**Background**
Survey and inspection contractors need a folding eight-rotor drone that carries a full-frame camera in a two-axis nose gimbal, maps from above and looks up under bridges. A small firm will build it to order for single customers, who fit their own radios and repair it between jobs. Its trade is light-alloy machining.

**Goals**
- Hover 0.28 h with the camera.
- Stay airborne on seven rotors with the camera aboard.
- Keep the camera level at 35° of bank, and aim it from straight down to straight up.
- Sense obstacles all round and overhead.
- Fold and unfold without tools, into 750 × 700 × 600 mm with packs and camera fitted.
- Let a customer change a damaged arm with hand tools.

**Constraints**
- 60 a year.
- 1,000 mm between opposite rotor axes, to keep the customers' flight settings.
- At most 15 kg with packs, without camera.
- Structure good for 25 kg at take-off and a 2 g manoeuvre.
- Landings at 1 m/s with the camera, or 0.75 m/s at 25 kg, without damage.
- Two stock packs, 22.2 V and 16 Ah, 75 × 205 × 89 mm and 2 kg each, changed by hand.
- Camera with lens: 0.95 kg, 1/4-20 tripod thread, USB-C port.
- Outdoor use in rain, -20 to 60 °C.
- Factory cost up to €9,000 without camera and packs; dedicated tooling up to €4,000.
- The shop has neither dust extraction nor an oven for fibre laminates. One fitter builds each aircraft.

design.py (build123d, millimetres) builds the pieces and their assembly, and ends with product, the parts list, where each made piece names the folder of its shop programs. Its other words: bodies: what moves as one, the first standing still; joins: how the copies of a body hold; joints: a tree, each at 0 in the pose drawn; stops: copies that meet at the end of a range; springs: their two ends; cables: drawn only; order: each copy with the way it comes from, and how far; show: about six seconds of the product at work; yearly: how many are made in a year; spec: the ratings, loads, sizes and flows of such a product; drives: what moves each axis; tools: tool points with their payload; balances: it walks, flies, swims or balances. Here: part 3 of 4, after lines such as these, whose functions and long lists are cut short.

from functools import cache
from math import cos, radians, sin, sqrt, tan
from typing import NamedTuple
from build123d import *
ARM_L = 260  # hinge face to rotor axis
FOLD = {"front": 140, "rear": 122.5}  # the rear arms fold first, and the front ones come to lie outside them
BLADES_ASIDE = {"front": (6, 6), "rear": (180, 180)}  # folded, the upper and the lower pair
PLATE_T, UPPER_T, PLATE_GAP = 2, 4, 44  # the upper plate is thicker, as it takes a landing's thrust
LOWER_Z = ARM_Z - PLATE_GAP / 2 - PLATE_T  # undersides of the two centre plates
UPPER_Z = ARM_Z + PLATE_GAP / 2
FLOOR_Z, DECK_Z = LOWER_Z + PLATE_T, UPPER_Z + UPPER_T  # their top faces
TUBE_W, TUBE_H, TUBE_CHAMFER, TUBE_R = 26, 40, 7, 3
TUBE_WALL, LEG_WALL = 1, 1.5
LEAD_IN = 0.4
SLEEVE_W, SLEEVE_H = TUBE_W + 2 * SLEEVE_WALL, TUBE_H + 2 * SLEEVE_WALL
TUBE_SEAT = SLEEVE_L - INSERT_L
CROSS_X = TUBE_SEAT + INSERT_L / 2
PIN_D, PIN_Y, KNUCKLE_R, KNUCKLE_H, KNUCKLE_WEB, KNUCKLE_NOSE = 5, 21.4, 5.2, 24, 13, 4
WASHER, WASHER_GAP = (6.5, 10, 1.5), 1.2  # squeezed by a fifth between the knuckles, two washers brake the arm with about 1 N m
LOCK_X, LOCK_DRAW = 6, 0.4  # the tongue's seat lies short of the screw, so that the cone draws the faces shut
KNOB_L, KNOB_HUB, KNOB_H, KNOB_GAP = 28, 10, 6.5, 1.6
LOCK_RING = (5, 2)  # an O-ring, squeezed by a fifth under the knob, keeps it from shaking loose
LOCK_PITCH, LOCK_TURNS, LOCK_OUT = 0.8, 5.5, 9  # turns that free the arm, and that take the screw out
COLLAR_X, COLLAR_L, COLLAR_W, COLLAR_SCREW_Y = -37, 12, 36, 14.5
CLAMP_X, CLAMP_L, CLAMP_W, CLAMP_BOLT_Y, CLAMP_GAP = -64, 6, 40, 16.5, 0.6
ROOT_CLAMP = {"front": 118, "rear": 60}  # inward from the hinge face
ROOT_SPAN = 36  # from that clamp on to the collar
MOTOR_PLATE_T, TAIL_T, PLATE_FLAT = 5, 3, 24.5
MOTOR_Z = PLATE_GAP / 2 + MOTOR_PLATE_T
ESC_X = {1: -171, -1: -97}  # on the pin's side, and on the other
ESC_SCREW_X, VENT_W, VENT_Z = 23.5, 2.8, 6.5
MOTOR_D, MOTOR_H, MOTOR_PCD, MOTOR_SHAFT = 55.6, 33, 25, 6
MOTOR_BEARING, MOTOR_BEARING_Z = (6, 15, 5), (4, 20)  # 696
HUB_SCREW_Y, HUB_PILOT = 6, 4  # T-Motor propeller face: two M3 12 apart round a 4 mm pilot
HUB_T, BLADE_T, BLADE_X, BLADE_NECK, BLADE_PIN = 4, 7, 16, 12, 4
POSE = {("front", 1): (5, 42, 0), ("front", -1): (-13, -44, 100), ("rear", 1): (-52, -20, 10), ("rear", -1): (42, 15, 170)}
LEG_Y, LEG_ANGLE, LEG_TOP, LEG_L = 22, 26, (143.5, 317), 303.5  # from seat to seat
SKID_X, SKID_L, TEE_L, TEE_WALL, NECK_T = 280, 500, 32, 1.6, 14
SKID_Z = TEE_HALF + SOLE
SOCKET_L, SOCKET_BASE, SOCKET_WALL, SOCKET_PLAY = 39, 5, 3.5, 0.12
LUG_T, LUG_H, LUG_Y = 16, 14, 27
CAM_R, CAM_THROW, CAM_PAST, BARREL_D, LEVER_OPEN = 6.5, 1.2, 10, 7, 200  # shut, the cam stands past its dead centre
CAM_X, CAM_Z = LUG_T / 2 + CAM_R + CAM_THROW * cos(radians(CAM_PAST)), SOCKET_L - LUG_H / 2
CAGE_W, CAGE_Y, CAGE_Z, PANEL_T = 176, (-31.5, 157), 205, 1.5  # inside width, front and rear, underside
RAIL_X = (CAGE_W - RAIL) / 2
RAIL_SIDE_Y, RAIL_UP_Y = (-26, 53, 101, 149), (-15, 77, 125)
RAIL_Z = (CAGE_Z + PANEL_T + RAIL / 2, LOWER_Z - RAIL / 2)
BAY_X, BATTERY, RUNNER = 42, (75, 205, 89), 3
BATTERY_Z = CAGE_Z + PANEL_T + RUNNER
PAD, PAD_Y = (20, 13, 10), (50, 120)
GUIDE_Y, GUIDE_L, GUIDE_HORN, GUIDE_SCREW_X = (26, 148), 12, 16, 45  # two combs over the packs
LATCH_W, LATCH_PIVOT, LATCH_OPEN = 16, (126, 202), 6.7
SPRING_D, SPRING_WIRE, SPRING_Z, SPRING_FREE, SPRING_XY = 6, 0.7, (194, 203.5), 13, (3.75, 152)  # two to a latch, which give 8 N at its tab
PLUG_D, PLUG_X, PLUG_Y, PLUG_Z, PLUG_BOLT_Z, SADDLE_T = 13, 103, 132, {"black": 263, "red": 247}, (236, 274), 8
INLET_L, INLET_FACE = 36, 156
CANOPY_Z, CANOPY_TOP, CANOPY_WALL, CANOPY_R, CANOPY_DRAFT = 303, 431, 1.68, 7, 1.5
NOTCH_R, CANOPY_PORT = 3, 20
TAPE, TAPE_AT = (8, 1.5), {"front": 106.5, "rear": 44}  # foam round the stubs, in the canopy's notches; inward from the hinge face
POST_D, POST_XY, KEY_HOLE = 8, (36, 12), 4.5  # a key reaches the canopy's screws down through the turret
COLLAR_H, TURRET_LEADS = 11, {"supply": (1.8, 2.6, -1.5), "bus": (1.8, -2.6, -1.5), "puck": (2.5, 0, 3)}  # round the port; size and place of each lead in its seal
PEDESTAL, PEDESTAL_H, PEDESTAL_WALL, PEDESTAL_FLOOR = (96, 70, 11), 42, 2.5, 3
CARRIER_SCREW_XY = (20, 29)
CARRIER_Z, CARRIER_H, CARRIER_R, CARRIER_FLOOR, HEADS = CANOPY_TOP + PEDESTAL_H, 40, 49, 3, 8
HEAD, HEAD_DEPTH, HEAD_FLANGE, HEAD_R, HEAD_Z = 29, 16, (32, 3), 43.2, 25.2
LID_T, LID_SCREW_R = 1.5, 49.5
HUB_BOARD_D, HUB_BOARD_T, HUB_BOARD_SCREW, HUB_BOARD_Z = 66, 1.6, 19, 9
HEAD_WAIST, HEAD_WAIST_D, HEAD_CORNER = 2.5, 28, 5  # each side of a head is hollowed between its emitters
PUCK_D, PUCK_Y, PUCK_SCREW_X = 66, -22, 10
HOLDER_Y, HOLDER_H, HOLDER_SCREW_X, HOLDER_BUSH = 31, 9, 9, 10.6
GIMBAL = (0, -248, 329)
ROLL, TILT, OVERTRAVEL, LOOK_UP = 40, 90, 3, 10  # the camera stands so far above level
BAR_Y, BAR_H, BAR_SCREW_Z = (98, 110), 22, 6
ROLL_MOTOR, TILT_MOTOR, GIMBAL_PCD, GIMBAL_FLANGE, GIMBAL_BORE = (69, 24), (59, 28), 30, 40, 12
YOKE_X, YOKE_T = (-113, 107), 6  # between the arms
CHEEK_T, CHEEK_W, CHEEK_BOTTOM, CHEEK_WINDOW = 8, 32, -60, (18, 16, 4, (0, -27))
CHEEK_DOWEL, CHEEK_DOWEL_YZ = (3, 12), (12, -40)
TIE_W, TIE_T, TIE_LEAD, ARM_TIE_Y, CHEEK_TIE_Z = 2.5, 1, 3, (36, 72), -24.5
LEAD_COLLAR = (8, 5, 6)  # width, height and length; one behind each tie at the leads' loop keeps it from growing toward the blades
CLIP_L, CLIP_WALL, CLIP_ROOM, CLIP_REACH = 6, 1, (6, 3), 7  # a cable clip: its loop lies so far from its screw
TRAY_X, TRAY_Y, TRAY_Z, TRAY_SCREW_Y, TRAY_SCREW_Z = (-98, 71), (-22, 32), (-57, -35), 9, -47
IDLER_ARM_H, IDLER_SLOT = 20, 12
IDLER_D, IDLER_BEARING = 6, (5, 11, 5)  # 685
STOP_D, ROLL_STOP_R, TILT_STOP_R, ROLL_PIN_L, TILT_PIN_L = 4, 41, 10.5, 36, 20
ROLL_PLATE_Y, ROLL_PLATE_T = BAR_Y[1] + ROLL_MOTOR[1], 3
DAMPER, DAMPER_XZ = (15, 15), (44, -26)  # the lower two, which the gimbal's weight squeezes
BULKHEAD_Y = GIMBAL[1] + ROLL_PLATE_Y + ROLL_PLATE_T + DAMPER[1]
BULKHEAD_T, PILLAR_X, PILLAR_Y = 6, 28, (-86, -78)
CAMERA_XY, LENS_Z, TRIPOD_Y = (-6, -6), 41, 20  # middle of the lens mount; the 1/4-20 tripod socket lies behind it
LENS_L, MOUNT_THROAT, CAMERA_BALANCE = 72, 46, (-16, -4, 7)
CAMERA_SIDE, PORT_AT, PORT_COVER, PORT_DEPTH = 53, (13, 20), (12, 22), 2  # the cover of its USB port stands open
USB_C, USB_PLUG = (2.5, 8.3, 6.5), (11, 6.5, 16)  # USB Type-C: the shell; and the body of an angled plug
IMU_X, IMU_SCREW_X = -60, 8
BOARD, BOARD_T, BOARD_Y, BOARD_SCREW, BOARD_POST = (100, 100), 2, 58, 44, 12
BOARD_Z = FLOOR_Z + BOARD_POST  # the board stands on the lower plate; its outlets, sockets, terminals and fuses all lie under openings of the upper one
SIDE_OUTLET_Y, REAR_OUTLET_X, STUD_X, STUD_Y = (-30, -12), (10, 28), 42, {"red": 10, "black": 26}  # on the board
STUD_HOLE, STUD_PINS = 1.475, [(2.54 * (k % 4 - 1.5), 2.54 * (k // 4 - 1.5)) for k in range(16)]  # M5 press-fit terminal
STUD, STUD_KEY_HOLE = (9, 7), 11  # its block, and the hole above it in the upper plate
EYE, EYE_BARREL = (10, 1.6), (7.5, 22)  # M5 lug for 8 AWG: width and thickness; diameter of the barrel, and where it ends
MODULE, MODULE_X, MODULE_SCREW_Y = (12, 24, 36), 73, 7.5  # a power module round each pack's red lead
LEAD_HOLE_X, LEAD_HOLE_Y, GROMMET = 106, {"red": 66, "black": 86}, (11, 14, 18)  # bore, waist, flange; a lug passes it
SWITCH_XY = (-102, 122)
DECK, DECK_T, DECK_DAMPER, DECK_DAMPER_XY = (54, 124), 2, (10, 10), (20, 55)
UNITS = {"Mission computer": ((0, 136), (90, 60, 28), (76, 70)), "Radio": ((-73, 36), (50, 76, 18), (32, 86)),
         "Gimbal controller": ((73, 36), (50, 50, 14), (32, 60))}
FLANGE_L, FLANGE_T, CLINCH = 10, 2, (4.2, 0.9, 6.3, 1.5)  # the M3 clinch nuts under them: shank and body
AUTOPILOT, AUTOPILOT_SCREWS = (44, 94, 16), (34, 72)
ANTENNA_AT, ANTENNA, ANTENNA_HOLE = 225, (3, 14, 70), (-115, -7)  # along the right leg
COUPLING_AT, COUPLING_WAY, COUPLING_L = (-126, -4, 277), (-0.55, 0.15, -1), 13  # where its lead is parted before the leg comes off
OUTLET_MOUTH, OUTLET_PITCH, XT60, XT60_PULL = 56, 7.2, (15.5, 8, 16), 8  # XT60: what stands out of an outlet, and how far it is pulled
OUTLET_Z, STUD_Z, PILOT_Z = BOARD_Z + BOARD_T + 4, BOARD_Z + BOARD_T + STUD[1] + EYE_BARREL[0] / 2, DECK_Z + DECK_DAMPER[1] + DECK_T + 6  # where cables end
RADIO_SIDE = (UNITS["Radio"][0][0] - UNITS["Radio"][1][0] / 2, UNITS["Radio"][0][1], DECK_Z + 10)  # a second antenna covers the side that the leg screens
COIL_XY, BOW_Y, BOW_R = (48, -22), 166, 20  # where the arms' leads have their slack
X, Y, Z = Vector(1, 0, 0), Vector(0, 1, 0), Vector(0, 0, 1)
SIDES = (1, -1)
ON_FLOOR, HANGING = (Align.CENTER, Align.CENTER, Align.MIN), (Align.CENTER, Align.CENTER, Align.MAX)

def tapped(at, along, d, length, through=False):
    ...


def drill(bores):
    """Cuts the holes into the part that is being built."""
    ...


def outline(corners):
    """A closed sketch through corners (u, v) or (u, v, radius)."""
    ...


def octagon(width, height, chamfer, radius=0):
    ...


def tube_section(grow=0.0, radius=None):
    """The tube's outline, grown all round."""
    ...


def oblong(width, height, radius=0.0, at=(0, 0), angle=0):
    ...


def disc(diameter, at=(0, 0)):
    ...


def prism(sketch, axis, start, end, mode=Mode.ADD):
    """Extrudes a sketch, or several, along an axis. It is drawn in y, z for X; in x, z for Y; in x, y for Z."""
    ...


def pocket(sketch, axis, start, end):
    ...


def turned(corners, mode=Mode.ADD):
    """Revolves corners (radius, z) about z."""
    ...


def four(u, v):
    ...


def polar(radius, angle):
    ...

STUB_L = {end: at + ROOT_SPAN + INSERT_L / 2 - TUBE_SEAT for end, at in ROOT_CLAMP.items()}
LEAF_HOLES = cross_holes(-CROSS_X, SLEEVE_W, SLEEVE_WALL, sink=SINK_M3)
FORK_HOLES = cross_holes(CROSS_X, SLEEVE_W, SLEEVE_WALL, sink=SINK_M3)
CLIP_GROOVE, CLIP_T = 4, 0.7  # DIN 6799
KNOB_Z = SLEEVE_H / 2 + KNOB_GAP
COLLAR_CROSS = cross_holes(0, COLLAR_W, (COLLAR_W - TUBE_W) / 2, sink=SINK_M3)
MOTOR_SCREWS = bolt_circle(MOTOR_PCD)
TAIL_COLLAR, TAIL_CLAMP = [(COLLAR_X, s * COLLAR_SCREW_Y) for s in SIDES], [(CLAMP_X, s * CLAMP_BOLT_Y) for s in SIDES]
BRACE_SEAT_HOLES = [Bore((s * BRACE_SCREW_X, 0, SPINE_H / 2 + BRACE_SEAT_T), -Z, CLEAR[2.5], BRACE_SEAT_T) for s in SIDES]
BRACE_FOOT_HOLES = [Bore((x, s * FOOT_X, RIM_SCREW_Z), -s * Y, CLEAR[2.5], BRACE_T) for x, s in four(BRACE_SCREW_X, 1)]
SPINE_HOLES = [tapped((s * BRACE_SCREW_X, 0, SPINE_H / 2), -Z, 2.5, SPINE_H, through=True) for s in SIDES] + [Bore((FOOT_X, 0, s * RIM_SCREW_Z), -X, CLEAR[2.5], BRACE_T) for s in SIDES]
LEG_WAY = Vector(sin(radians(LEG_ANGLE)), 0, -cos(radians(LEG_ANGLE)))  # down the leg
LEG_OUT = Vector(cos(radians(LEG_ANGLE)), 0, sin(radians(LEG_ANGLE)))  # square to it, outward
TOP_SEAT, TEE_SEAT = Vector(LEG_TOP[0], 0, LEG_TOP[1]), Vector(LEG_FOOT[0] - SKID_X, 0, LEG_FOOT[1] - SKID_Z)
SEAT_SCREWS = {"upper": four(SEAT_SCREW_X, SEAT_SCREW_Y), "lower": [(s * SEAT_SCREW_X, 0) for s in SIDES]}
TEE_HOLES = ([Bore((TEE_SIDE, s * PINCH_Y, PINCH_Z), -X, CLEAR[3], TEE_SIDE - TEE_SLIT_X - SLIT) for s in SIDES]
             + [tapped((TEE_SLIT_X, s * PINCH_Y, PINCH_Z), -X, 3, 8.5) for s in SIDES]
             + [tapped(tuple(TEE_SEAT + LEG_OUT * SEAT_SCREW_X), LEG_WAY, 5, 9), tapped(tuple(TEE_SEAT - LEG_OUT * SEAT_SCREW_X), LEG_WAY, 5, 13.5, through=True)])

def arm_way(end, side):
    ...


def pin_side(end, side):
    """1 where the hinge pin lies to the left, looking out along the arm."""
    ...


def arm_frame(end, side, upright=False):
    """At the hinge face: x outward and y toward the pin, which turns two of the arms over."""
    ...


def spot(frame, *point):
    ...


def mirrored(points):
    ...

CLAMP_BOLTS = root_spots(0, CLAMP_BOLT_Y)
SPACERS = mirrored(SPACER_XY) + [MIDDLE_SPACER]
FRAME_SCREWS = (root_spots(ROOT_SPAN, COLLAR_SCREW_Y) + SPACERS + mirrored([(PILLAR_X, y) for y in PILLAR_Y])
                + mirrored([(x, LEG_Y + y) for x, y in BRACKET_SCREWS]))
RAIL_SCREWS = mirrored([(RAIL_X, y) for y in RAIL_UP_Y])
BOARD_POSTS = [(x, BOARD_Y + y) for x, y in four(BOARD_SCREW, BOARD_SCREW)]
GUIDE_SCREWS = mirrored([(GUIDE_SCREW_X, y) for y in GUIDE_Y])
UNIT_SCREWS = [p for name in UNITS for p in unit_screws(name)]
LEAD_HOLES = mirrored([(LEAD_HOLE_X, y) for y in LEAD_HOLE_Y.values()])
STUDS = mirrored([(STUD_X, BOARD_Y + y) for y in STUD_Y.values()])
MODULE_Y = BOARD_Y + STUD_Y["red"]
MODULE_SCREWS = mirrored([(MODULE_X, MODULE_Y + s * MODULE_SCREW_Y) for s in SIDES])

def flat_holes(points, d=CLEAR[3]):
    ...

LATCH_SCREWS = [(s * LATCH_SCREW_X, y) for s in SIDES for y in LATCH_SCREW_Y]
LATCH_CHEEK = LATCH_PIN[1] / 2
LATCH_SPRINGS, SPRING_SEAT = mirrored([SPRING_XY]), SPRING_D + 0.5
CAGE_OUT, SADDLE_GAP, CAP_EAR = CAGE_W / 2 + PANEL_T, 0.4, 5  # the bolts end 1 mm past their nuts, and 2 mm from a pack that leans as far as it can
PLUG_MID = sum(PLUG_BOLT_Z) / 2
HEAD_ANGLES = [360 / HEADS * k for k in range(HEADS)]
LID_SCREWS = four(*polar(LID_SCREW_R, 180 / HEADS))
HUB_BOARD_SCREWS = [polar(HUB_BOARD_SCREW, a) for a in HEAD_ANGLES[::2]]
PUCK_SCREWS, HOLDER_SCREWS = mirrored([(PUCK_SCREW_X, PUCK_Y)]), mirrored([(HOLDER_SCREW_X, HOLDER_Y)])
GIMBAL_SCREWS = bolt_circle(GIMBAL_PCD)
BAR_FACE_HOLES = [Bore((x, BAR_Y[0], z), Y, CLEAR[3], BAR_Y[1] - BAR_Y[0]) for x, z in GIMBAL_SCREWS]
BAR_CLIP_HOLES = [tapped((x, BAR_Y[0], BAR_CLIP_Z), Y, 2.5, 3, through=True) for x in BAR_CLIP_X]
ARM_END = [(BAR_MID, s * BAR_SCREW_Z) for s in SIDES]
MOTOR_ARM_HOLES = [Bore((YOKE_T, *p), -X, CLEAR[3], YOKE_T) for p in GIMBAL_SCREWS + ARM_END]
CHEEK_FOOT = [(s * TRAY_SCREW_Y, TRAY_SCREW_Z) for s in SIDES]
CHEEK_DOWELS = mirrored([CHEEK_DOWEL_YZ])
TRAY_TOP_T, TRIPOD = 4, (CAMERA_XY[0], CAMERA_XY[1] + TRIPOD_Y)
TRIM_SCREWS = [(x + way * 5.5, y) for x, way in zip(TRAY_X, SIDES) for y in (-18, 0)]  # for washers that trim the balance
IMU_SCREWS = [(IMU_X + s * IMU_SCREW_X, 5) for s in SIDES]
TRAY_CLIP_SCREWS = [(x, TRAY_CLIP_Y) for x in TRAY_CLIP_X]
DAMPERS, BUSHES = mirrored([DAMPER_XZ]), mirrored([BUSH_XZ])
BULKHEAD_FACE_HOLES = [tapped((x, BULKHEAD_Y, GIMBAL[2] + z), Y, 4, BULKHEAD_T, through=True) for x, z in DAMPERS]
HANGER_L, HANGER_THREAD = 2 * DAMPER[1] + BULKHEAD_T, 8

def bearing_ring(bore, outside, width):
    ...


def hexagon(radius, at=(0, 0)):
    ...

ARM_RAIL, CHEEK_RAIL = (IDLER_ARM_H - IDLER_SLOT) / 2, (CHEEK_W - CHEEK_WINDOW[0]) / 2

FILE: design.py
STUD_THREAD = [tapped((0, 0, STUD[1]), -Z, 5, STUD[1] - 1, through=True)]
MODULE_HOLES = [tapped((0, s * MODULE_SCREW_Y, 0), Z, 3, 5, through=True) for s in SIDES]


@cache
def make_power_terminal():
    with BuildPart() as terminal:
        prism(oblong(STUD[0] + 0.2, STUD[0] + 0.2), "Z", 0, STUD[1])
        prism(flat_holes(STUD_PINS, STUD_HOLE + 0.09), "Z", -BOARD_T - 1, 0)
        drill(STUD_THREAD)
    return terminal.part


@cache
def make_cable_lug():
    """Its barrel points to +x."""
    with BuildPart() as lug:
        (width, thick), (barrel, end) = EYE, EYE_BARREL
        prism([disc(width), oblong(10, width, at=(5, 0))], "Z", 0, thick)
        prism(disc(barrel, (0, barrel / 2 + 0.01)), "X", 8, end)
        pocket(disc(5.3), "Z", 0, thick)
    return lug.part


@cache
def make_outlet_plug():
    """What stands out of the outlet, from its mouth at z = 0; its keyed shroud and its pins are left out"""
    with BuildPart() as plug:
        (wide, high, long), key = XT60, 2.5
        prism(outline([(-wide / 2, -high / 2), (wide / 2 - key, -high / 2), (wide / 2, key - high / 2), (wide / 2, high / 2 - key), (wide / 2 - key, high / 2), (-wide / 2, high / 2)]), "Z", 0, long)
        pocket([oblong(9, 1.2, at=(-1, s * high / 2)) for s in SIDES], "Z", 2, 8)  # for the fingers
        pocket(flat_holes(mirrored([(OUTLET_PITCH / 2, 0)]), 3.6), "Z", long / 2, long)
    return plug.part


@cache
def make_power_module():
    with BuildPart() as module:
        prism(oblong(*MODULE[:2], 2), "Z", 0, MODULE[2])
        pocket(disc(GROMMET[0], (0, STUD_Z - FLOOR_Z)), "X", -MODULE[0], MODULE[0])
        drill(MODULE_HOLES)
    return module.part


@cache
def make_turret_seal():
    with BuildPart() as seal:
        prism(disc(CANOPY_PORT + 1.7), "Z", PEDESTAL_FLOOR, COLLAR_H)
        pocket([disc(d, (x, y)) for d, x, y in TURRET_LEADS.values()], "Z", 0, COLLAR_H)
    return seal.part


@cache
def make_canopy_tape():
    """The canopy's notch squeezes it by a third, which steadies the skirt."""
    with BuildPart() as tape:
        prism(tube_section(TAPE[1]), "X", -TAPE[0] / 2, TAPE[0] / 2)
        pocket([tube_section(), oblong(2 * TUBE_W, TUBE_H, at=(0, TUBE_CHAMFER + 2 - TUBE_H))], "X", -TAPE[0], TAPE[0])
    return tape.part


@cache
def make_grommet(sheet):
    with BuildPart() as grommet:
        bore, waist, flange = (d / 2 for d in GROMMET)
        turned([(bore, -1.5), (flange, -1.5), (flange, 0), (waist, 0), (waist, sheet), (flange, sheet), (flange, sheet + 1.5), (bore, sheet + 1.5)])
    return grommet.part


@cache
def make_cable_bush():
    with BuildPart() as bush:
        r, length = GIMBAL_BORE / 2, BAR_Y[1] - BAR_Y[0]
        turned([(r - 1, -length), (r - 0.05, -length), (r - 0.05, 0), (r + 2, 0), (r + 2, 1), (r - 1, 1, 0.8)])
    return bush.part


@cache
def make_range_sensor():
    """It looks along z."""
    with BuildPart() as head:
        prism(oblong(HEAD_FLANGE[0], HEAD, 1), "Z", 0, HEAD_FLANGE[1])
        prism(oblong(HEAD, HEAD, HEAD_CORNER), "Z", HEAD_FLANGE[1], HEAD_DEPTH - 3)
        pocket([disc(HEAD_WAIST_D, polar((HEAD + HEAD_WAIST_D) / 2 - HEAD_WAIST, 90 * k)) for k in range(4)], "Z", HEAD_FLANGE[1], HEAD_DEPTH)
        prism(flat_holes(four(8.5, 8.5), 11) + [oblong(19, 19)], "Z", HEAD_DEPTH - 3, HEAD_DEPTH)
        for at, d in [(p, 8) for p in four(8.5, 8.5)] + [((0, 0), 11)]:  # the domed lenses of four emitters round the receiver
            pocket(disc(d, at), "Z", HEAD_DEPTH - 2, HEAD_DEPTH)
            with Locations((*at, HEAD_DEPTH - d / 2)):
                Sphere(d / 2 - 0.2)
    return head.part


PUCK_HOLES = [tapped((s * PUCK_SCREW_X, 0, 0), Z, 3, 6, through=True) for s in SIDES]


@cache
def make_satellite_puck():
    with BuildPart() as puck:
        r = PUCK_D / 2
        turned([(0, 0), (16, 0), (16, 5), (r - 3, 6), (r, 8, 1.5), (r, 14.5, 2), (r - 10, 17, 20), (0, 17.5)])
        drill(PUCK_HOLES)
    return puck.part


def unit_holes(spacing):
    return [tapped((*p, 0), Z, 3, 5, through=True) for p in four(spacing[0] / 2, spacing[1] / 2)]


def cased_unit(name, fins):
    _, (width, length, height), spacing = UNITS[name]
    with BuildPart() as unit:
        prism(oblong(width, length, 3), "Z", 0, height)
        prism(oblong(width, length + 2 * FLANGE_L, 3), "Z", 0, FLANGE_T)
        if fins:
            pocket([oblong(3, length, at=(6 * (k - (fins - 1) / 2), 0)) for k in range(fins)], "Z", height - 5, height)
        pocket(flat_holes(four(spacing[0] / 2, spacing[1] / 2)), "Z", 0, FLANGE_T)
    return unit.part


@cache
def make_mission_computer():
    return cased_unit("Mission computer", 13)


@cache
def make_radio():
    return cased_unit("Radio", 6)


@cache
def make_gimbal_controller():
    return cased_unit("Gimbal controller", 0)


@cache
def make_autopilot():
    with BuildPart() as autopilot:
        prism(oblong(*AUTOPILOT[:2], 3), "Z", 0, AUTOPILOT[2])
        prism(octagon(38, 38, 3), "Z", AUTOPILOT[2], AUTOPILOT[2] + 15)  # the inertial unit
        drill(unit_holes(AUTOPILOT_SCREWS))
    return autopilot.part


@cache
def make_antenna():
    with BuildPart() as antenna:
        prism(oblong(*ANTENNA[1:], 3), "X", -ANTENNA[0], 0)
    return antenna.part


@cache
def make_antenna_plug():
    """SMA, with its nut toward z = 0."""
    with BuildPart() as plug:
        prism(hexagon(8 / sqrt(3)), "Z", 0, 6)
        prism(disc(4.5), "Z", 6, COUPLING_L)
    return plug.part


@cache
def make_antenna_socket():
    with BuildPart() as socket:
        turned([(0, 0), (3.15, 0), (3.15, -6), (2.25, -6), (2.25, -COUPLING_L), (0, -COUPLING_L)])
    return socket.part


@cache
def make_arming_switch():
    with BuildPart() as switch:
        turned([(0, -14), (4.75, -14), (4.75, -PLATE_T), (3.5, -PLATE_T), (3.5, 3), (2, 3), (2, 8), (0, 8)])
        prism(oblong(6, 0.6), "Z", -19.1, -14)
    return switch.part


@cache
def make_switch_nut():
    with BuildPart() as nut:
        prism(hexagon(10 / sqrt(3)), "Z", 0, 1.8)
        pocket(disc(7), "Z", 0, 1.8)
    return nut.part


# ================================================================ bought: screws, nuts, pins and bearings
HEADS_BY_STANDARD = {"ISO4762": {3: (5.5, 3, 2.5), 4: (7, 4, 3), 5: (8.5, 5, 4)}, "ISO7380": {2.5: (4.7, 1.4, 1.5), 3: (5.7, 1.65, 2), 4: (7.6, 2.2, 2.5)},
                     "ISO10642": {3: (6.72, 1.86, 2)}, "TAPPING": {2.2: (4.2, 1.8, 1.5), 2.9: (5.5, 2.4, 2)}, "1/4-20": {6.35: (14, 3, 4)}}  # diameter, height, key

@cache
def make_screw(standard, d, length):
    head, high, key = HEADS_BY_STANDARD[standard][d]
    r, top = head / 2, 0 if standard == "ISO10642" else high
    tip = [(0, -length), (0.1 * d, -length), (d / 2, 0.8 * d - length)] if standard == "TAPPING" else [(0, -length), (0.38 * d, -length), (d / 2, 0.12 * d - length)]
    crown = {"ISO10642": [(d / 2, -high), (r, 0)], "ISO7380": [(d / 2, 0), (r, 0), (r, 0.15 * high), (0.82 * r, 0.62 * high), (0.45 * r, high)],
             "TAPPING": [(d / 2, 0), (r, 0), (r, 0.55 * high), (0.65 * r, high)]}.get(standard, [(d / 2, 0), (r, 0), (r, 0.9 * high), (0.9 * r, high)])
    with BuildPart() as screw:
        turned(tip + crown + [(0, top)])
        pocket(hexagon(key / sqrt(3)), "Z", top - 0.55 * high, top)
    return screw.part


@cache
def make_lock_nut():
    with BuildPart() as nut:
        prism(hexagon(5.5 / sqrt(3)), "Z", 0, 2.4)
        turned([(0, 2.4), (2.6, 2.4), (2.2, 4), (0, 4)])
        pocket(disc(3), "Z", 0, 4)
    return nut.part


@cache
def make_clinch_nut():
    with BuildPart() as nut:
        shank, sunk, body, high = CLINCH
        turned([(1.5, -sunk), (shank / 2, -sunk), (shank / 2, 0), (body / 2, 0), (body / 2, high), (1.5, high)])
    return nut.part


BOARD_POST_HOLES = [tapped((0, 0, 0), Z, 3, BOARD_POST, through=True)]


@cache
def make_board_post():
    with BuildPart() as post:
        prism(hexagon(5.5 / sqrt(3)), "Z", 0, BOARD_POST)
        drill(BOARD_POST_HOLES)
    return post.part


@cache
def make_dowel(d, length):
    with BuildPart() as dowel:
        Cylinder(d / 2, length, align=ON_FLOOR)
        chamfer(dowel.edges().filter_by(GeomType.CIRCLE), 0.3)
    return dowel.part


@cache
def make_hinge_washer():
    return bearing_ring(*WASHER)


@cache
def make_lock_ring():
    with BuildPart() as ring:
        Torus(sum(LOCK_RING) / 2, LOCK_RING[1] / 2)
    return ring.part


@cache
def make_pin_clip():
    with BuildPart() as clip:
        prism(disc(9), "Z", 0, CLIP_T)
        pocket([disc(CLIP_GROOVE), outline([(0, -1.67), (5, -2.4), (5, 2.4), (0, 1.67)])], "Z", 0, CLIP_T)
    return clip.part


@cache
def make_idler_inner_ring():
    return bearing_ring(IDLER_BEARING[0], 6.9, IDLER_BEARING[2])


@cache
def make_idler_outer_ring():
    return bearing_ring(7, *IDLER_BEARING[1:])


# ================================================================ where each copy stands, what carries it, and in what order it goes in
SCREWS = {  # standard, thread, length; stainless A2-70, the M5 seat screws A4-80
    "Motor screw with thread lock": ("ISO7380", 3, 10), "Propeller screw with thread lock": ("ISO4762", 3, 8), "Mount screw with thread lock": ("ISO7380", 2.5, 8),
    "Sleeve screw with thread lock": ("ISO10642", 3, 8), "Collar screw with thread lock": ("ISO10642", 3, 10), "Heat sink screw with thread lock": ("ISO7380", 2.5, 4),
    "Frame screw with thread lock": ("ISO7380", 3, 8), "Deck screw with thread lock": ("ISO7380", 3, 10), "Cage screw with thread lock": ("ISO7380", 3, 6), "Clamp bolt": ("ISO4762", 3, 55),
    "Tail bolt with thread lock": ("ISO4762", 3, 50), "Avionics screw with thread lock": ("ISO7380", 3, 6),
    "Seat screw with thread lock": ("ISO4762", 5, 12), "Draw bolt with thread lock": ("ISO4762", 4, 25), "Pinch screw with thread lock": ("ISO7380", 3, 16), "Socket bolt": ("ISO7380", 3, 25),
    "Gimbal screw with thread lock": ("ISO7380", 3, 12), "Yoke screw with thread lock": ("ISO7380", 3, 16), "Damper screw with thread lock": ("ISO7380", 4, 8),
    "Sensor screw with thread lock": ("ISO7380", 2.5, 6), "Pedestal screw with nylon patch": ("ISO7380", 3, 12), "Carrier screw": ("TAPPING", 2.9, 9.5), "Turret screw": ("TAPPING", 2.2, 6.5),
    "Cheek screw with thread lock": ("ISO7380", 3, 14), "Camera screw with nylon patch": ("1/4-20", 6.35, 9), "Terminal screw with thread lock": ("ISO4762", 5, 6),
    "Guide screw": ("TAPPING", 2.2, 6.5), "Clip screw with thread lock": ("ISO7380", 2.5, 4)}
PLACES, BODIES, JOINS, JOINTS, STOPS, DRIVES, SPRINGS, CABLES = {}, {"frame": []}, [], [], [], [], [], []
WORLD, SIDE_NAME, TURN_OVER = Location(), {1: "left", -1: "right"}, Rot(180, 0, 0)
CRADLE = Pos(*GIMBAL) * Rot(-LOOK_UP, 0, 0)


def numbers(vector):
    return [round(v, 4) for v in vector]


def toward(frame, way):
    return spot(frame, *way) - frame.position


def facing(point, way, x_dir=None):
    return Location(Plane(tuple(point), x_dir=x_dir, z_dir=way))


def place(piece, at, body="frame"):
    PLACES.setdefault(piece, []).append(at)
    copy = f"{piece}-{len(PLACES[piece])}"
    BODIES.setdefault(body, []).append(copy)
    return copy


def bring(steps, copies, way=None, travel=80):
    steps.append({"put": copies, **({"from": numbers(way), "travel": travel} if way is not None and steps else {})})


def fit(steps, piece, at, way=None, body="frame", travel=80):
    copy = place(piece, at, body)
    bring(steps, [copy], way, travel)
    return copy


def fit_all(steps, piece, places, way, body="frame", travel=80):
    copies = [place(piece, at, body) for at in places]
    bring(steps, copies, way, travel)
    return copies


def tie(steps, piece, at, body="frame", how="tied"):
    """What is tied on, or hangs on a lead, has no way in."""
    copy = place(piece, at, body)
    steps.append({"put": [copy], "in_place": how})
    return copy


def plug_in(steps, piece, at, way, pull, up, body="frame"):
    """A plug is lowered before its socket, and pushed home."""
    copy = place(piece, at, body)
    steps.append({"put": [copy], "path": [numbers(way * pull), numbers(up * 60)]})
    return copy


def fit_group(steps, name, own_steps, way, travel=120):
    first = not any("put" in s for s in steps)
    steps += [{"group": name, "steps": own_steps}, {"put": ["@" + name], **({} if first else {"from": numbers(way), "travel": travel})}]


def fasten(steps, screw, frame, heads, body="frame"):
    """Screws whose heads bear at points of a frame and look the given way; those that look alike go in at one step."""
    for way in dict.fromkeys(tuple(numbers(w)) for _, w in heads):
        places = [frame * facing(p, w) for p, w in heads if tuple(numbers(w)) == way]
        fit_all(steps, screw, places, toward(frame, way), body, SCREWS[screw][2] + 6)


def fit_clips(steps, frame, points, out, loop, body):
    fit_all(steps, "Cable clip", [frame * facing(p, out, loop.cross(out)) for p in points], toward(frame, out), body, 30)
    fasten(steps, "Clip screw with thread lock", frame, [(Vector(p) + out * CLIP_WALL, out) for p in points], body)


def in_mouths(bores):
    return [(b.at, -b.along) for b in bores]


def level(points, z, way):
    return [((*p, z), way * Z) for p in points]


def hinge(name, on, at, axis, **more):
    JOINTS.append({"name": name, "type": "hinge", "on": on, "moves": name, "at": numbers(at), "axis": numbers(axis), **more})


def stop(joint, at, *between):
    STOPS.append({"joint": joint, "at": at, "between": list(between)})


def cable(d, colour, *points):
    """A silicone lead through points (body, frame, place, direction)."""
    CABLES.append({"d": d, "finish": {"orange": "#ff7a1a", "red": "#e02820", "yellow": "#f0c818"}.get(colour, colour) + " rubber", "through": [[body, numbers(spot(frame, *p)), numbers(toward(frame, Vector(w).normalized()))] for body, frame, p, w in points]})


def fixed(*points):
    return [("frame", WORLD, p, w) for p, w in points]


def arm_name(end, side):
    return f"{end} {SIDE_NAME[side]} arm"


def sleeve_and_collar(steps, tube, frame, way, sleeve, collar_x, body):
    """A tube gets a hinge half at one end and a collar at the other. Each is bonded on, and screwed through to a bonded insert: the bond carries the arm's 34 N m at 2 MPa."""
    out = toward(frame, X * way)
    inserts = [fit(steps, "Tube insert", frame * Pos(x, 0, 0), source, body) for x, source in ((way * CROSS_X, -out), (collar_x, out))]
    half = fit(steps, sleeve, frame, -out, body)
    fasten(steps, "Sleeve screw with thread lock", frame, in_mouths(FORK_HOLES if way > 0 else LEAF_HOLES), body)
    collar = fit(steps, "Tube collar", frame * Pos(collar_x, 0, 0), out, body)
    fasten(steps, "Collar screw with thread lock", frame * Pos(collar_x, 0, 0), in_mouths(COLLAR_CROSS), body)
    JOINS.extend([copy, tube, "glue"] for copy in (*inserts, half, collar))
    return half, inserts[1]


def build_supply(steps):
    """The board goes in with the packs' leads while the frame is open; all else is plugged to it later, through the hatches."""
    own, top = [], BOARD_Z + BOARD_T
    fit_all(steps, "Board post", [Pos(*p, FLOOR_Z) for p in BOARD_POSTS], Z)
    fit_all(steps, "Power module", [Pos(s * MODULE_X, MODULE_Y, FLOOR_Z) for s in SIDES], Z)
    fasten(steps, "Avionics screw with thread lock", WORLD, level(BOARD_POSTS + MODULE_SCREWS, LOWER_Z, -1))
    board = fit(own, "Power board", Pos(0, BOARD_Y, BOARD_Z))
    JOINS.extend([terminal, board, "press"] for terminal in fit_all(own, "Power terminal", [Pos(*p, top) for p in STUDS], Z))
    fit_group(steps, "power board", own, Z)
    fasten(steps, "Avionics screw with thread lock", WORLD, level(BOARD_POSTS, top, 1))
    fit_all(steps, "Cable lug", [Pos(x, y, top + STUD[1]) * Rot(0, 0, 180 * (x < 0)) for x, y in STUDS], Z)
    fasten(steps, "Terminal screw with thread lock", WORLD, level(STUDS, top + STUD[1] + EYE[1], 1))


def build_frame(steps):
    lower = fit(steps, "Lower plate", Pos(0, 0, LOWER_Z))
    fit_all(steps, "Cage rail", [Pos(s * RAIL_X, 0, RAIL_Z[1]) for s in SIDES], -Z)
    fasten(steps, "Frame screw with thread lock", WORLD, level(RAIL_SCREWS, FLOOR_Z, 1))
    fit_all(steps, "Battery guide", [Pos(0, y, LOWER_Z) for y in GUIDE_Y], -Z)
    fasten(steps, "Guide screw", WORLD, level(GUIDE_SCREWS, FLOOR_Z, 1))
    JOINS.extend([pad, lower, "glue"] for pad in fit_all(steps, "Battery pad", [Pos(*p, LOWER_Z) for p in mirrored([(BAY_X, y) for y in PAD_Y])], -Z))
    fit_all(steps, "Grommet", [Pos(*p, LOWER_Z) for p in LEAD_HOLES + [ANTENNA_HOLE]], Z)
    fit(steps, "Arming switch", Pos(*SWITCH_XY, LOWER_Z) * TURN_OVER, Z, travel=40)
    fit(steps, "Switch nut", Pos(*SWITCH_XY, LOWER_Z) * TURN_OVER, -Z)
    leaves = {}
    for end, side in POSE:
        frame, stub = arm_frame(end, side), []
        clamp = arm_frame(end, side, upright=True) * Pos(-ROOT_CLAMP[end], 0, 0)
        fit(steps, "Clamp half", clamp * TURN_OVER, Z)
        tube = fit(stub, f"{end.capitalize()} stub", frame * Pos(-TUBE_SEAT - STUB_L[end], 0, 0))
        leaves[end, side], insert = sleeve_and_collar(stub, tube, frame, -1, f"{end.capitalize()} hinge leaf", -ROOT_CLAMP[end] - ROOT_SPAN, "frame")
        JOINS.append([fit(stub, "Stub liner", frame * Pos(-ROOT_CLAMP[end] - ROOT_SPAN, 0, 0), -arm_way(end, side), travel=30), insert, "glue"])
        JOINS.append([fit(stub, "Canopy tape", arm_frame(end, side, upright=True) * Pos(-TAPE_AT[end], 0, 0), Z), tube, "glue"])
        JOINS.append([fit(stub, "Hinge liner", frame, arm_way(end, side), travel=30), leaves[end, side], "glue"])
        for face in (frame, frame * Pos(0, 2 * PIN_Y, 0) * TURN_OVER):
            JOINS.append([fit(stub, "Hinge washer", face * Pos(0, PIN_Y, KNUCKLE_H / 2), toward(face, Z), travel=30), leaves[end, side], "press"])
        fit_group(steps, f"{end} {SIDE_NAME[side]} stub", stub, Z)
        fit(steps, "Clamp half", clamp, Z)
    fit_all(steps, "Leg bracket", [Pos(0, LEG_Y, 0) * Rot(0, 0, turn) for turn in (0, 180)], Z)
    fit(steps, "Bulkhead", WORLD, -Y)
    fit_all(steps, "Spacer", [Pos(*p, FLOOR_Z) for p in SPACERS], Z)
    fasten(steps, "Frame screw with thread lock", WORLD, level(FRAME_SCREWS, LOWER_Z, -1))
    build_supply(steps)
    top = []
    upper = fit(top, "Upper plate", Pos(0, 0, UPPER_Z))
    JOINS.extend([nut, upper, "press"] for nut in fit_all(top, "Clinch nut", [Pos(*p, UPPER_Z) * TURN_OVER for p in UNIT_SCREWS], -Z, travel=20))
    fit(top, "Deck grommet", Pos(*ANTENNA_HOLE, UPPER_Z), Z)
    fit_all(top, "Deck damper", [Pos(*p, DECK_Z) for p in four(*DECK_DAMPER_XY)], Z)
    fasten(top, "Frame screw with thread lock", WORLD, level(four(*DECK_DAMPER_XY), UPPER_Z, -1))
    fit_all(top, "Canopy post", [Pos(*p, DECK_Z) for p in four(*POST_XY)], Z)
    fasten(top, "Deck screw with thread lock", WORLD, level(four(*POST_XY), UPPER_Z, -1))
    fit_group(steps, "upper deck", top, Z)
    fasten(steps, "Deck screw with thread lock", WORLD, level(FRAME_SCREWS, DECK_Z, 1))
    fasten(steps, "Clamp bolt", WORLD, level(CLAMP_BOLTS, DECK_Z, 1))
    fit_all(steps, "Lock nut", [Pos(*p, LOWER_Z) * TURN_OVER for p in CLAMP_BOLTS], -Z, travel=20)
    for y, way in ((BULKHEAD_Y, -Y), (BULKHEAD_Y + BULKHEAD_T, Y)):
        fit_all(steps, "Gimbal bush", [facing((x, y, GIMBAL[2] + z), way) for x, z in BUSHES], way, travel=20)
    fit_all(steps, "Hanger pin", [facing((x, BULKHEAD_Y - DAMPER[1] + HANGER_L, GIMBAL[2] + z), -Y) for x, z in BUSHES], Y, travel=HANGER_L + 2)
    return leaves


def outlet(end, side, s):
    """The mouth of the outlet of one of an arm's controllers: z points out of it, and x to its plus pole."""
    if end == "front":
        return facing((side * OUTLET_MOUTH, BOARD_Y + SIDE_OUTLET_Y[s > 0], OUTLET_Z), side * X, side * Y)
    return facing((-side * REAR_OUTLET_X[s > 0], BOARD_Y + OUTLET_MOUTH, OUTLET_Z), Y, -X)


def build_avionics(steps):
    """The arms' leads are plugged in through the open hatches; then the boxes and the autopilot go on. Each comes off again by four screws from above."""
    for mouth in (outlet(*arm, s) for arm in POSE for s in SIDES):
        plug_in(steps, "Outlet plug", mouth, toward(mouth, Z), XT60_PULL, Z)
    for name, (at, _, _) in UNITS.items():
        fit(steps, name, Pos(*at, DECK_Z), Z)
    fasten(steps, "Frame screw with thread lock", WORLD, level(UNIT_SCREWS, DECK_Z + FLANGE_T, 1))
    JOINS.append([fit(steps, "Antenna", Pos(*RADIO_SIDE) * Rot(90, 0, 0), -X, travel=20), "Radio-1", "glue"])
    deck, deck_z = [], DECK_Z + DECK_DAMPER[1]
    fit(deck, "Autopilot deck", Pos(0, 0, deck_z))
    fit(deck, "Autopilot", Pos(0, 0, deck_z + DECK_T), Z)
    fasten(deck, "Avionics screw with thread lock", WORLD, level(four(AUTOPILOT_SCREWS[0] / 2, AUTOPILOT_SCREWS[1] / 2), deck_z, -1))
    fit_group(steps, "autopilot on its deck", deck, Z)
    fasten(steps, "Avionics screw with thread lock", WORLD, level(four(*DECK_DAMPER_XY), deck_z + DECK_T, 1))


def build_cage(steps):
    cage = []
    fit(cage, "Cage floor", Pos(0, 0, CAGE_Z))
    fit_all(cage, "Cage rail", [Pos(x, 0, RAIL_Z[0]) for x in (-RAIL_X, 0, RAIL_X)], Z)
    fasten(cage, "Cage screw with thread lock", WORLD, level([(x, y) for x in (-RAIL_X, 0, RAIL_X) for y in RAIL_UP_Y], CAGE_Z, -1))
    for side in SIDES:
        fit(cage, "Latch bracket", Pos(side * BAY_X, 0, 0), -Z)
        fasten(cage, "Cage screw with thread lock", Pos(side * BAY_X, 0, 0), level(LATCH_SCREWS, CAGE_Z + PANEL_T, 1))
    for side in SIDES:
        wall, clamp = [], Pos(side * PLUG_X, PLUG_Y, PLUG_MID) * Rot(0, 0, 90 - 90 * side)
        fit(wall, "Cage side", Pos(side * (CAGE_OUT - PANEL_T / 2) - PANEL_T / 2, 0, 0))
        fit(wall, "Socket saddle", clamp, side * X)
        for colour, z in PLUG_Z.items():
            fit(wall, f"{colour.capitalize()} socket", facing((side * PLUG_X, INLET_FACE, z), Y), side * X)
        fit(wall, "Socket cap", clamp, side * X)
        fasten(wall, "Socket bolt", WORLD, [((side * (PLUG_X + CAP_EAR), PLUG_Y, z), side * X) for z in PLUG_BOLT_Z])
        fit_all(wall, "Lock nut", [facing((side * CAGE_W / 2, PLUG_Y, z), -side * X) for z in PLUG_BOLT_Z], -side * X, travel=20)
        fit_group(cage, f"{SIDE_NAME[side]} cage side", wall, side * X)
        fasten(cage, "Cage screw with thread lock", WORLD, [((side * CAGE_OUT, y, RAIL_Z[0]), side * X) for y in RAIL_SIDE_Y])
        if side == SIDES[0]:
            fit(cage, "Cage front", Pos(0, CAGE_Y[0], 0), -X, travel=200)
    fit_group(steps, "cage", cage, -Z)
    fasten(steps, "Cage screw with thread lock", WORLD, [((s * CAGE_OUT, y, RAIL_Z[1]), s * X) for s in SIDES for y in RAIL_SIDE_Y])


def fit_socket(steps, frame, which):
    socket = fit(steps, "Leg socket", frame, toward(frame, Z))
    fasten(steps, "Seat screw with thread lock", frame, level(SEAT_SCREWS[which], SOCKET_BASE, 1))
    return socket


def fit_lever(steps, frame, name, socket):
    """It goes on, and its bolt is set, with the leg in the socket."""
    pivot, own = frame * Pos(CAM_X, LUG_Y, CAM_Z), []
    lever = fit(own, "Cam lever", pivot, body=name)
    fit(own, "Barrel nut", pivot, toward(frame, Z))
    fit_group(steps, name, own, toward(frame, X), 40)
    fasten(steps, "Draw bolt with thread lock", frame, [((-LUG_T / 2, LUG_Y, CAM_Z), -X)])
    hinge(name, "frame", pivot.position, toward(frame, Z), range=[0, LEVER_OPEN], holds_by=[lever, socket])
    stop(name, 0, lever, socket)
    stop(name, LEVER_OPEN, lever, socket)


def leg_frame(side):
    return Pos(0, LEG_Y, 0) * Rot(0, 0, 90 - 90 * side)


def build_leg(steps, side):
    """The right leg is the left one, turned half round."""
    frame, name, foot = leg_frame(side), SIDE_NAME[side], []
    top, bottom = frame * facing(TOP_SEAT, LEG_WAY, LEG_OUT), frame * facing(TOP_SEAT + LEG_WAY * LEG_L, -LEG_WAY, LEG_OUT)
    down, along, axis = toward(frame, LEG_WAY), toward(frame, Y), frame * Pos(SKID_X, 0, SKID_Z)
    upper = fit_socket(steps, top, "upper")
    leg = fit(steps, "Leg", top * Location(Plane((0, 0, SOCKET_BASE), x_dir=Z, z_dir=Y)), down)
    fit_lever(steps, top, f"{name} upper leg lever", upper)
    tee = fit(foot, "Skid tee", axis)
    lower = fit_socket(foot, bottom, "lower")
    skid = fit(foot, "Skid", axis * Location(Plane((0, -SKID_L / 2, 0), x_dir=Y, z_dir=X)), along, travel=300)
    fasten(foot, "Pinch screw with thread lock", axis, in_mouths(TEE_HOLES[:2]))
    for s in SIDES:
        JOINS.append([fit(foot, "Skid cap", axis * facing((0, s * SKID_L / 2, 0), s * Y, Z), along * s), skid, "press"])
    fit_group(steps, f"{name} skid", foot, down)
    fit_lever(steps, bottom, f"{name} lower leg lever", lower)
    JOINS.extend([[upper, leg, "clamp"], [lower, leg, "clamp"], [tee, skid, "clamp"]])
    if side < 0:
        JOINS.append([fit(steps, "Antenna", top * Pos(-TUBE_W / 2, 0, ANTENNA_AT), toward(top, -X), travel=20), leg, "glue"])


def rotor_frame(end, side, up):
    """On the motor's seat, turned with the propeller."""
    centre = spot(arm_frame(end, side), ARM_L, 0, 0) + Z * up * MOTOR_Z
    return Pos(centre) * Rot(0, 0, POSE[end, side][up < 0]) * (WORLD if up > 0 else TURN_OVER)


def rotor_name(end, side, up):
    return f"{end} {SIDE_NAME[side]} {'upper' if up > 0 else 'lower'} rotor"


def motor_on_plate(steps, end, side, up):
    arm, rotor, own = arm_name(end, side), rotor_name(end, side, up), []
    plate = arm_frame(end, side, upright=True) * Pos(ARM_L, 0, 0) * (WORLD if up > 0 else TURN_OVER) * Pos(0, 0, PLATE_GAP / 2)
    seat, bell = plate * Pos(0, 0, MOTOR_PLATE_T), rotor_frame(end, side, up)
    fit(own, "Motor plate", plate, body=arm)
    motor = [place("Motor stator", seat, arm), place("Motor magnet ring", bell, rotor), place("Motor base", seat, arm), place("Motor bell", bell, rotor)]
    bring(own, motor + [place("Motor bearing", seat * Pos(0, 0, z), arm) for z in MOTOR_BEARING_Z], Z * up)
    fasten(own, "Motor screw with thread lock", plate, level(MOTOR_SCREWS, 0, -1), arm)
    fit_group(steps, rotor + " motor", own, Z * up)
    fasten(steps, "Frame screw with thread lock", plate, level(TAIL_COLLAR, TAIL_T, 1), arm)
    hinge(rotor, arm, bell.position, Z)
    DRIVES.append({"joint": rotor, "by": motor[:2], "rated": 1.5, "peak": 1.8, "speed": 42600, "brake": False})


def stowed(end, side, aside=None):
    """The lock open and the blades folded, the upper and the lower pair turned so far from the arm that they pass the leg."""
    heading, values = X.get_signed_angle(arm_way(end, side), Z), {arm_name(end, side) + " lock": 360 * LOCK_TURNS}
    for up, turn in zip(SIDES, aside or BLADES_ASIDE[end]):
        rotor = rotor_name(end, side, up)
        values[rotor] = round((heading + 270 - POSE[end, side][up < 0]) % 360 - 180 + turn * pin_side(end, side), 1)
        values.update({f"{rotor} blade {k + 1}": 90 * s for k, s in enumerate(SIDES)})
    return values


def build_arm(steps, end, side, leaf):
    name, frame, upright, own, skeleton = arm_name(end, side), arm_frame(end, side), arm_frame(end, side, upright=True), [], []
    mount, out = upright * Pos(ARM_L, 0, 0), arm_way(end, side)
    tube = fit(own, "Arm tube", frame * Pos(TUBE_SEAT, 0, 0), body=name)
    for s, x in ESC_X.items():
        wall, esc = frame * Pos(ARM_L + x, s * (TUBE_W / 2 - TUBE_WALL), 0) * Rot(0, 0, 90 - 90 * s), []
        sink = fit(esc, "Heat sink", wall, body=name)
        JOINS.append([fit(esc, "Speed controller", wall, toward(wall, -Y), name), sink, "glue"])
        fit_group(own, f"{name} controller {1 + (s < 0)}", esc, -out * s, 150)
        fasten(own, "Heat sink screw with thread lock", wall, [((e * ESC_SCREW_X, TUBE_WALL, 0), Y) for e in SIDES], name)
    fork, _ = sleeve_and_collar(own, tube, frame, 1, "Hinge fork", ARM_L + COLLAR_X, name)
    JOINS.append([fit(own, "Loom grip", frame * Pos(LEAD_IN, 0, 0), -out, name, 30), fork, "glue"])
    for up in SIDES:
        fit(own, "Clamp half", mount * Pos(CLAMP_X, 0, 0) * (WORLD if up > 0 else TURN_OVER), Z * up, name)
    motor_on_plate(own, end, side, -1)
    fit(skeleton, "Mount spine", mount, body=name)
    for brace in (mount, mount * TURN_OVER):
        fit(skeleton, "Mount brace", brace, toward(brace, Z), name)
        fasten(skeleton, "Mount screw with thread lock", brace, in_mouths(BRACE_SEAT_HOLES), name)
    fit_group(own, name + " skeleton", skeleton, Z)
    motor_on_plate(own, end, side, 1)
    rim = in_mouths(BRACE_FOOT_HOLES)
    fasten(own, "Mount screw with thread lock", mount, rim + [((x, y, -z), w) for (x, y, z), w in rim] + in_mouths(SPINE_HOLES[2:]), name)
    for plate in (mount, mount * TURN_OVER):
        fasten(own, "Tail bolt with thread lock", plate, level(TAIL_CLAMP[1:], PLATE_GAP / 2 + TAIL_T, 1), name)
    fit_group(steps, name, own, out)  # its fork rides up the leaf's washers, which are wetted for it
    pin = upright * Pos(0, pin_side(end, side) * PIN_Y, 0)
    fit(steps, "Hinge pin", pin * Pos(0, 0, SLEEVE_H / 2), Z, name)
    clip = pin * Pos(0, 0, -SLEEVE_H / 2 - 0.12 - CLIP_T) * Rot(0, 0, -90 * pin_side(end, side))
    JOINS.append([fit(steps, "Pin clip", clip, toward(clip, -X), name, 20), f"Hinge pin-{len(PLACES['Hinge pin'])}", "snap"])
    lock, at, knob = name + " lock", Pos(spot(upright, LOCK_X, 0, 0)) * Rot(0, 0, POSE[end, side][2]), []
    screw = fit(knob, "Lock screw", at, body=lock)
    JOINS.append([fit(knob, "Lock knob", at * Pos(0, 0, KNOB_Z), Z, lock), screw, "press"])
    fit(knob, "Lock ring", at * Pos(0, 0, KNOB_Z - KNOB_GAP / 2), -Z, lock, 30)
    fit_group(steps, lock, knob, Z, 30)
    # Shut, the lock holds the arm; folded, it lies against the nose of its knuckle, where the friction of its washers keeps it
    hinge(name, "frame", pin.position, toward(frame, Z), range=[0, FOLD[end]], after=stowed(end, side), holds_by=[screw, leaf])
    for angle in (0, FOLD[end]):
        stop(name, angle, fork, leaf)
    JOINTS.append({"name": lock, "type": "screw", "on": name, "moves": lock, "at": numbers(at.position), "axis": [0, 0, 1], "pitch": LOCK_PITCH, "range": [0, 360 * LOCK_OUT], "comes_out": True})


def build_propeller(steps, end, side, up):
    rotor, face = rotor_name(end, side, up), rotor_frame(end, side, up) * Pos(0, 0, MOTOR_H)
    hand = "CCW" if pin_side(end, side) * up < 0 else "CW"
    hub = place(f"{hand} propeller hub", face, rotor)
    blades = []
    for k in range(2):
        name = f"{rotor} blade {k + 1}"
        pivot = Pos(spot(face, 0, 0, HUB_T + BLADE_T / 2 + 0.05)) * Rot(0, 0, POSE[end, side][up < 0] + 180 * k) * Pos(BLADE_X, 0, 0)
        blades.append(place(f"{hand} propeller blade", pivot, name))
        hinge(name, rotor, pivot.position, Z, range=[-90, 90], holds_by=[blades[-1], hub])
        for angle in (-90, 90):
            stop(name, angle, blades[-1], hub)
    bring(steps, [hub, *blades], Z * up)
    fasten(steps, "Propeller screw with thread lock", face, level([(0, s * HUB_SCREW_Y) for s in SIDES], HUB_T, 1), rotor)


def build_gimbal(steps):
    centre, roll, tilt = Pos(*GIMBAL), "gimbal roll", "gimbal tilt"
    gimbal, cradle, drive, idler, arm = [], [], [], [], []
    roll_seat, tilt_seat = centre * facing((0, ROLL_PLATE_Y, 0), -Y, X), centre * facing((YOKE_X[1], 0, 0), -X, Y)
    fit(gimbal, "Yoke bar", centre, body=roll)
    JOINS.append([fit(gimbal, "Roll stop pin", centre * facing((ROLL_STOP_R, ROLL_PLATE_Y + ROLL_PLATE_T - ROLL_PIN_L, 0), Y), Y, roll), "Yoke bar-1", "press"])
    JOINS.append([fit(gimbal, "Cable bush", centre * facing((0, BAR_Y[0], 0), -Y), -Y, roll), "Yoke bar-1", "glue"])
    fit_clips(gimbal, centre, [b.at for b in BAR_CLIP_HOLES], -Y, -Z, roll)
    roll_motor = [place("Roll stator", roll_seat), place("Roll rotor", roll_seat, roll)]
    bring(gimbal, roll_motor, Y)
    fasten(gimbal, "Yoke screw with thread lock", centre, in_mouths(BAR_FACE_HOLES), roll)
    fit(gimbal, "Roll plate", centre * Pos(0, ROLL_PLATE_Y, 0), Y)
    fasten(gimbal, "Frame screw with thread lock", centre, [((x, ROLL_PLATE_Y + ROLL_PLATE_T, z), Y) for x, z in GIMBAL_SCREWS])
    motor_arm = centre * Pos(YOKE_X[1], 0, 0)
    fit(gimbal, "Motor arm", motor_arm, X, roll)
    fasten(gimbal, "Gimbal screw with thread lock", motor_arm, in_mouths(MOTOR_ARM_HOLES[4:]), roll)

    fit(cradle, "Camera tray", CRADLE, body=tilt)
    fit(cradle, "Inertial sensor", CRADLE * Pos(IMU_X, IMU_SCREWS[0][1], TRAY_Z[1] - TRAY_TOP_T), toward(CRADLE, -Z), tilt)
    fasten(cradle, "Sensor screw with thread lock", CRADLE, level(IMU_SCREWS, TRAY_Z[1] - TRAY_TOP_T - 2.5, -1), tilt)
    fit_clips(cradle, CRADLE, [(*p, TRAY_Z[1] - TRAY_TOP_T) for p in TRAY_CLIP_SCREWS], -Z, -Y, tilt)
    fit(drive, "Motor cheek", CRADLE * Pos(TRAY_X[1], 0, 0), body=tilt)
    tilt_motor = [place("Tilt stator", tilt_seat, roll), place("Tilt rotor", CRADLE * facing((YOKE_X[1], 0, 0), -X, Y), tilt)]
    bring(drive, tilt_motor, X)
    fasten(drive, "Gimbal screw with thread lock", CRADLE, [((TRAY_X[1], *p), -X) for p in GIMBAL_SCREWS], tilt)
    for x, way in zip(TRAY_X, SIDES):
        dowels = fit_all(cradle, "Cheek dowel", [CRADLE * facing((x + way * CHEEK_DOWEL[1] / 2, *p), -way * X) for p in CHEEK_DOWELS], -way * X, tilt, 20)
        JOINS.extend([dowel, "Camera tray-1", "press"] for dowel in dowels)
    fasten(cradle, "Sensor screw with thread lock", CRADLE, level(TRIM_SCREWS, TRAY_Z[1], 1), tilt)
    fit_group(cradle, "tilt drive", drive, X)
    outside = TRAY_X[0] - CHEEK_T
    side = fit(idler, "Idler cheek", CRADLE * Pos(outside, 0, 0), body=tilt)
    JOINS.append([fit(idler, "Idler pin", CRADLE * facing((outside, 0, 0), -X), -X, tilt), side, "press"])
    JOINS.append([fit(idler, "Tilt stop pin", CRADLE * facing((TRAY_X[0], -TILT_STOP_R, 0), -X), -X, tilt), side, "press"])
    fit_group(cradle, "idler side", idler, -X)
    fasten(cradle, "Cheek screw with thread lock", CRADLE, [((x, *p), w) for x, w in ((TRAY_X[1] + CHEEK_T, X), (outside, -X)) for p in CHEEK_FOOT], tilt)
    fit_group(gimbal, "cradle", cradle, -X, 240)
    fasten(gimbal, "Motor screw with thread lock", motor_arm, in_mouths(MOTOR_ARM_HOLES[:4]), roll)

    idler_arm = centre * Pos(YOKE_X[0], 0, 0)
    housing = fit(arm, "Idler arm", idler_arm, body=roll)
    rings = [place("Idler bearing outer ring", idler_arm * facing((0, 0, 0), -X), roll), place("Idler bearing inner ring", idler_arm * facing((0, 0, 0), -X), tilt)]
    bring(arm, rings, X)
    JOINS.append([rings[0], housing, "press"])
    fit_group(gimbal, "idler arm", arm, -X)
    fasten(gimbal, "Gimbal screw with thread lock", idler_arm, [((-YOKE_T, *p), -X) for p in ARM_END], roll)

    for y in ARM_TIE_Y:
        JOINS.append([tie(gimbal, "Yoke tie", idler_arm * facing((-YOKE_T / 2, y, (IDLER_ARM_H - ARM_RAIL) / 2), -Y, X), roll), housing, "tie"])
    JOINS.append([tie(gimbal, "Cradle tie", CRADLE * facing((outside + CHEEK_T / 2, (CHEEK_RAIL - CHEEK_W) / 2, CHEEK_TIE_Z), -Z, X), tilt), side, "tie"])
    JOINS.append([fit(gimbal, "Lead collar", idler_arm * facing((-YOKE_T / 2, ARM_TIE_Y[0] + TIE_W + LEAD_COLLAR[2], IDLER_ARM_H / 2), -Y, X), Z, roll, 30), housing, "glue"])
    JOINS.append([fit(gimbal, "Lead collar", CRADLE * facing((outside + CHEEK_T / 2, -CHEEK_W / 2, CHEEK_TIE_Z - TIE_W), -Z, X), toward(CRADLE, -Y), tilt, 30), side, "glue"])

    fit_all(steps, "Gimbal damper", [facing(b.at, -Y) for b in BULKHEAD_FACE_HOLES], -Y)
    fit_group(steps, "gimbal", gimbal, -Y)
    fasten(steps, "Damper screw with thread lock", centre, [((x, ROLL_PLATE_Y, z), -Y) for x, z in DAMPERS + BUSHES])
    hinge(roll, "frame", GIMBAL, Y, range=[-ROLL, ROLL])
    hinge(tilt, roll, GIMBAL, X, range=[LOOK_UP - TILT, LOOK_UP + TILT])
    DRIVES.extend([{"joint": roll, "by": roll_motor, "rated": 0.6, "peak": 1.2, "speed": 100, "brake": False},
                   {"joint": tilt, "by": tilt_motor, "rated": 0.4, "peak": 0.8, "speed": 100, "brake": False}])
    base = CRADLE * Pos(*CAMERA_XY, TRAY_Z[1])
    lens = base * facing((0, -4, LENS_Z), -Y)
    bring(steps, [place("Camera body", base, tilt), place("Lens", lens, tilt), place("Lens glass", lens * Pos(0, 0, LENS_L - 9), tilt)], toward(CRADLE, Z), 120)
    fasten(steps, "Camera screw with nylon patch", CRADLE, level([TRIPOD], TRAY_Z[1] - TRAY_TOP_T, -1), tilt)
    JOINS.append([plug_in(steps, "Camera plug", base * Pos(CAMERA_SIDE - PORT_DEPTH, *PORT_AT), X, USB_C[2] + 2, toward(CRADLE, Z), tilt), "Camera body-1", "press"])

def build_turret(steps):
    """For service, canopy and turret lift off as one: four screws are undone through the turret, and its leads are long enough to be unplugged then."""
    base, lid_z, lid, cover = Pos(0, 0, CARRIER_Z), CARRIER_Z + CARRIER_H + LID_T, [], []
    canopy, pedestal = fit(cover, "Canopy", WORLD), fit(cover, "Pedestal", Pos(0, 0, CANOPY_TOP), Z)
    JOINS.extend([[pedestal, canopy, "glue"], [fit(cover, "Turret seal", Pos(0, 0, CANOPY_TOP), Z), pedestal, "press"]])
    fit_group(steps, "canopy", cover, Z, 160)
    fasten(steps, "Pedestal screw with nylon patch", WORLD, level(four(*POST_XY), CANOPY_TOP + PEDESTAL_FLOOR, 1))
    fit(steps, "Sensor carrier", base, Z)
    fasten(steps, "Carrier screw", base, level(four(*CARRIER_SCREW_XY), CARRIER_FLOOR, 1))
    fit(steps, "Sensor hub", base * Pos(0, 0, HUB_BOARD_Z), Z)
    fasten(steps, "Turret screw", base, level(HUB_BOARD_SCREWS, HUB_BOARD_Z + HUB_BOARD_T, 1))
    fit_all(steps, "Range sensor", [base * Rot(0, 0, a) * facing((HEAD_R, 0, HEAD_Z), X, Y) for a in HEAD_ANGLES], Z)
    fit(lid, "Turret plate", Pos(0, 0, lid_z - LID_T))
    fit(lid, "Satellite puck", Pos(0, PUCK_Y, lid_z), Z)
    fasten(lid, "Avionics screw with thread lock", WORLD, level(PUCK_SCREWS, lid_z - LID_T, -1))
    holder = fit(lid, "Sensor holder", Pos(0, HOLDER_Y, lid_z), Z)
    fasten(lid, "Turret screw", WORLD, level(HOLDER_SCREWS, lid_z - LID_T, -1))
    JOINS.append([fit(lid, "Range sensor", Pos(0, HOLDER_Y, lid_z + HOLDER_H), Z), holder, "snap"])
    fit_group(steps, "turret top", lid, Z)
    fasten(steps, "Turret screw", WORLD, level(LID_SCREWS, lid_z, 1))


def fit_latch(steps, side):
    bay, name, bracket, own = Pos(side * BAY_X, 0, 0), f"{SIDE_NAME[side]} battery latch", f"Latch bracket-{1 + (side < 0)}", []
    latch = fit(own, "Battery latch", bay, body=name)
    springs = fit_all(own, "Latch spring", [bay * Pos(*p, SPRING_Z[0]) for p in LATCH_SPRINGS], -Z)
    fit_group(steps, name, own, Y, 70)
    JOINS.append([fit(steps, "Latch pin", bay * facing((-LATCH_CHEEK, *LATCH_PIVOT), X), side * X, travel=30), bracket, "press"])
    hinge(name, "frame", (side * BAY_X, *LATCH_PIVOT), -X, range=[0, LATCH_OPEN])
    stop(name, 0, latch, "Cage floor-1")
    stop(name, LATCH_OPEN, latch, bracket)
    for spring, (x, y) in zip(springs, LATCH_SPRINGS):
        SPRINGS.append({"copy": spring, "from": ["frame", [side * BAY_X + x, y, SPRING_Z[0]]], "to": [name, [side * BAY_X + x, y, SPRING_Z[1]]]})


def fit_battery(steps, side):
    name = f"{SIDE_NAME[side]} battery"
    battery = fit(steps, "Battery", Pos(side * BAY_X, CAGE_Y[0], BATTERY_Z), Y, name, 260)
    JOINTS.append({"name": name, "type": "slide", "on": "frame", "moves": name, "at": [side * BAY_X, 0, BATTERY_Z], "axis": [0, 1, 0], "range": [0, 200],
                   "comes_out": True, "after": {name + " latch": LATCH_OPEN}})
    stop(name, 0, battery, "Cage front-1")
    fit_latch(steps, side)
    for colour, z in PLUG_Z.items():
        plug = fit(steps, f"{colour.capitalize()} plug", facing((side * PLUG_X, INLET_FACE, z), Y), Y)
        JOINS.append([plug, f"{colour.capitalize()} socket-{1 + (side < 0)}", "press"])


ORDER = []
LEAVES = build_frame(ORDER)
build_cage(ORDER)
for side in SIDES:
    build_leg(ORDER, side)
for arm in POSE:
    build_arm(ORDER, *arm, LEAVES[arm])
build_avionics(ORDER)
build_gimbal(ORDER)
build_turret(ORDER)
for arm in POSE:
    for up in SIDES:
        build_propeller(ORDER, *arm, up)
for side in SIDES:
    fit_battery(ORDER, side)


# ================================================================ wiring
def coil(side, radius, z):
    """A turn of slack between the plates, on the way to a front arm."""
    return [((side * (COIL_XY[0] + u), COIL_XY[1] + v, z + 2 * k), (side * v, -u, 0)) for k, (u, v) in enumerate(polar(radius, -90 * k) for k in range(4))]


def rear_bow(side, radius, z):
    """Half a turn of slack behind the outlets, on the way to a rear arm."""
    return [((side * u, BOW_Y + v, z), (side * v, -u, 0)) for u, v in (polar(radius, 180 - 90 * k) for k in range(3))]
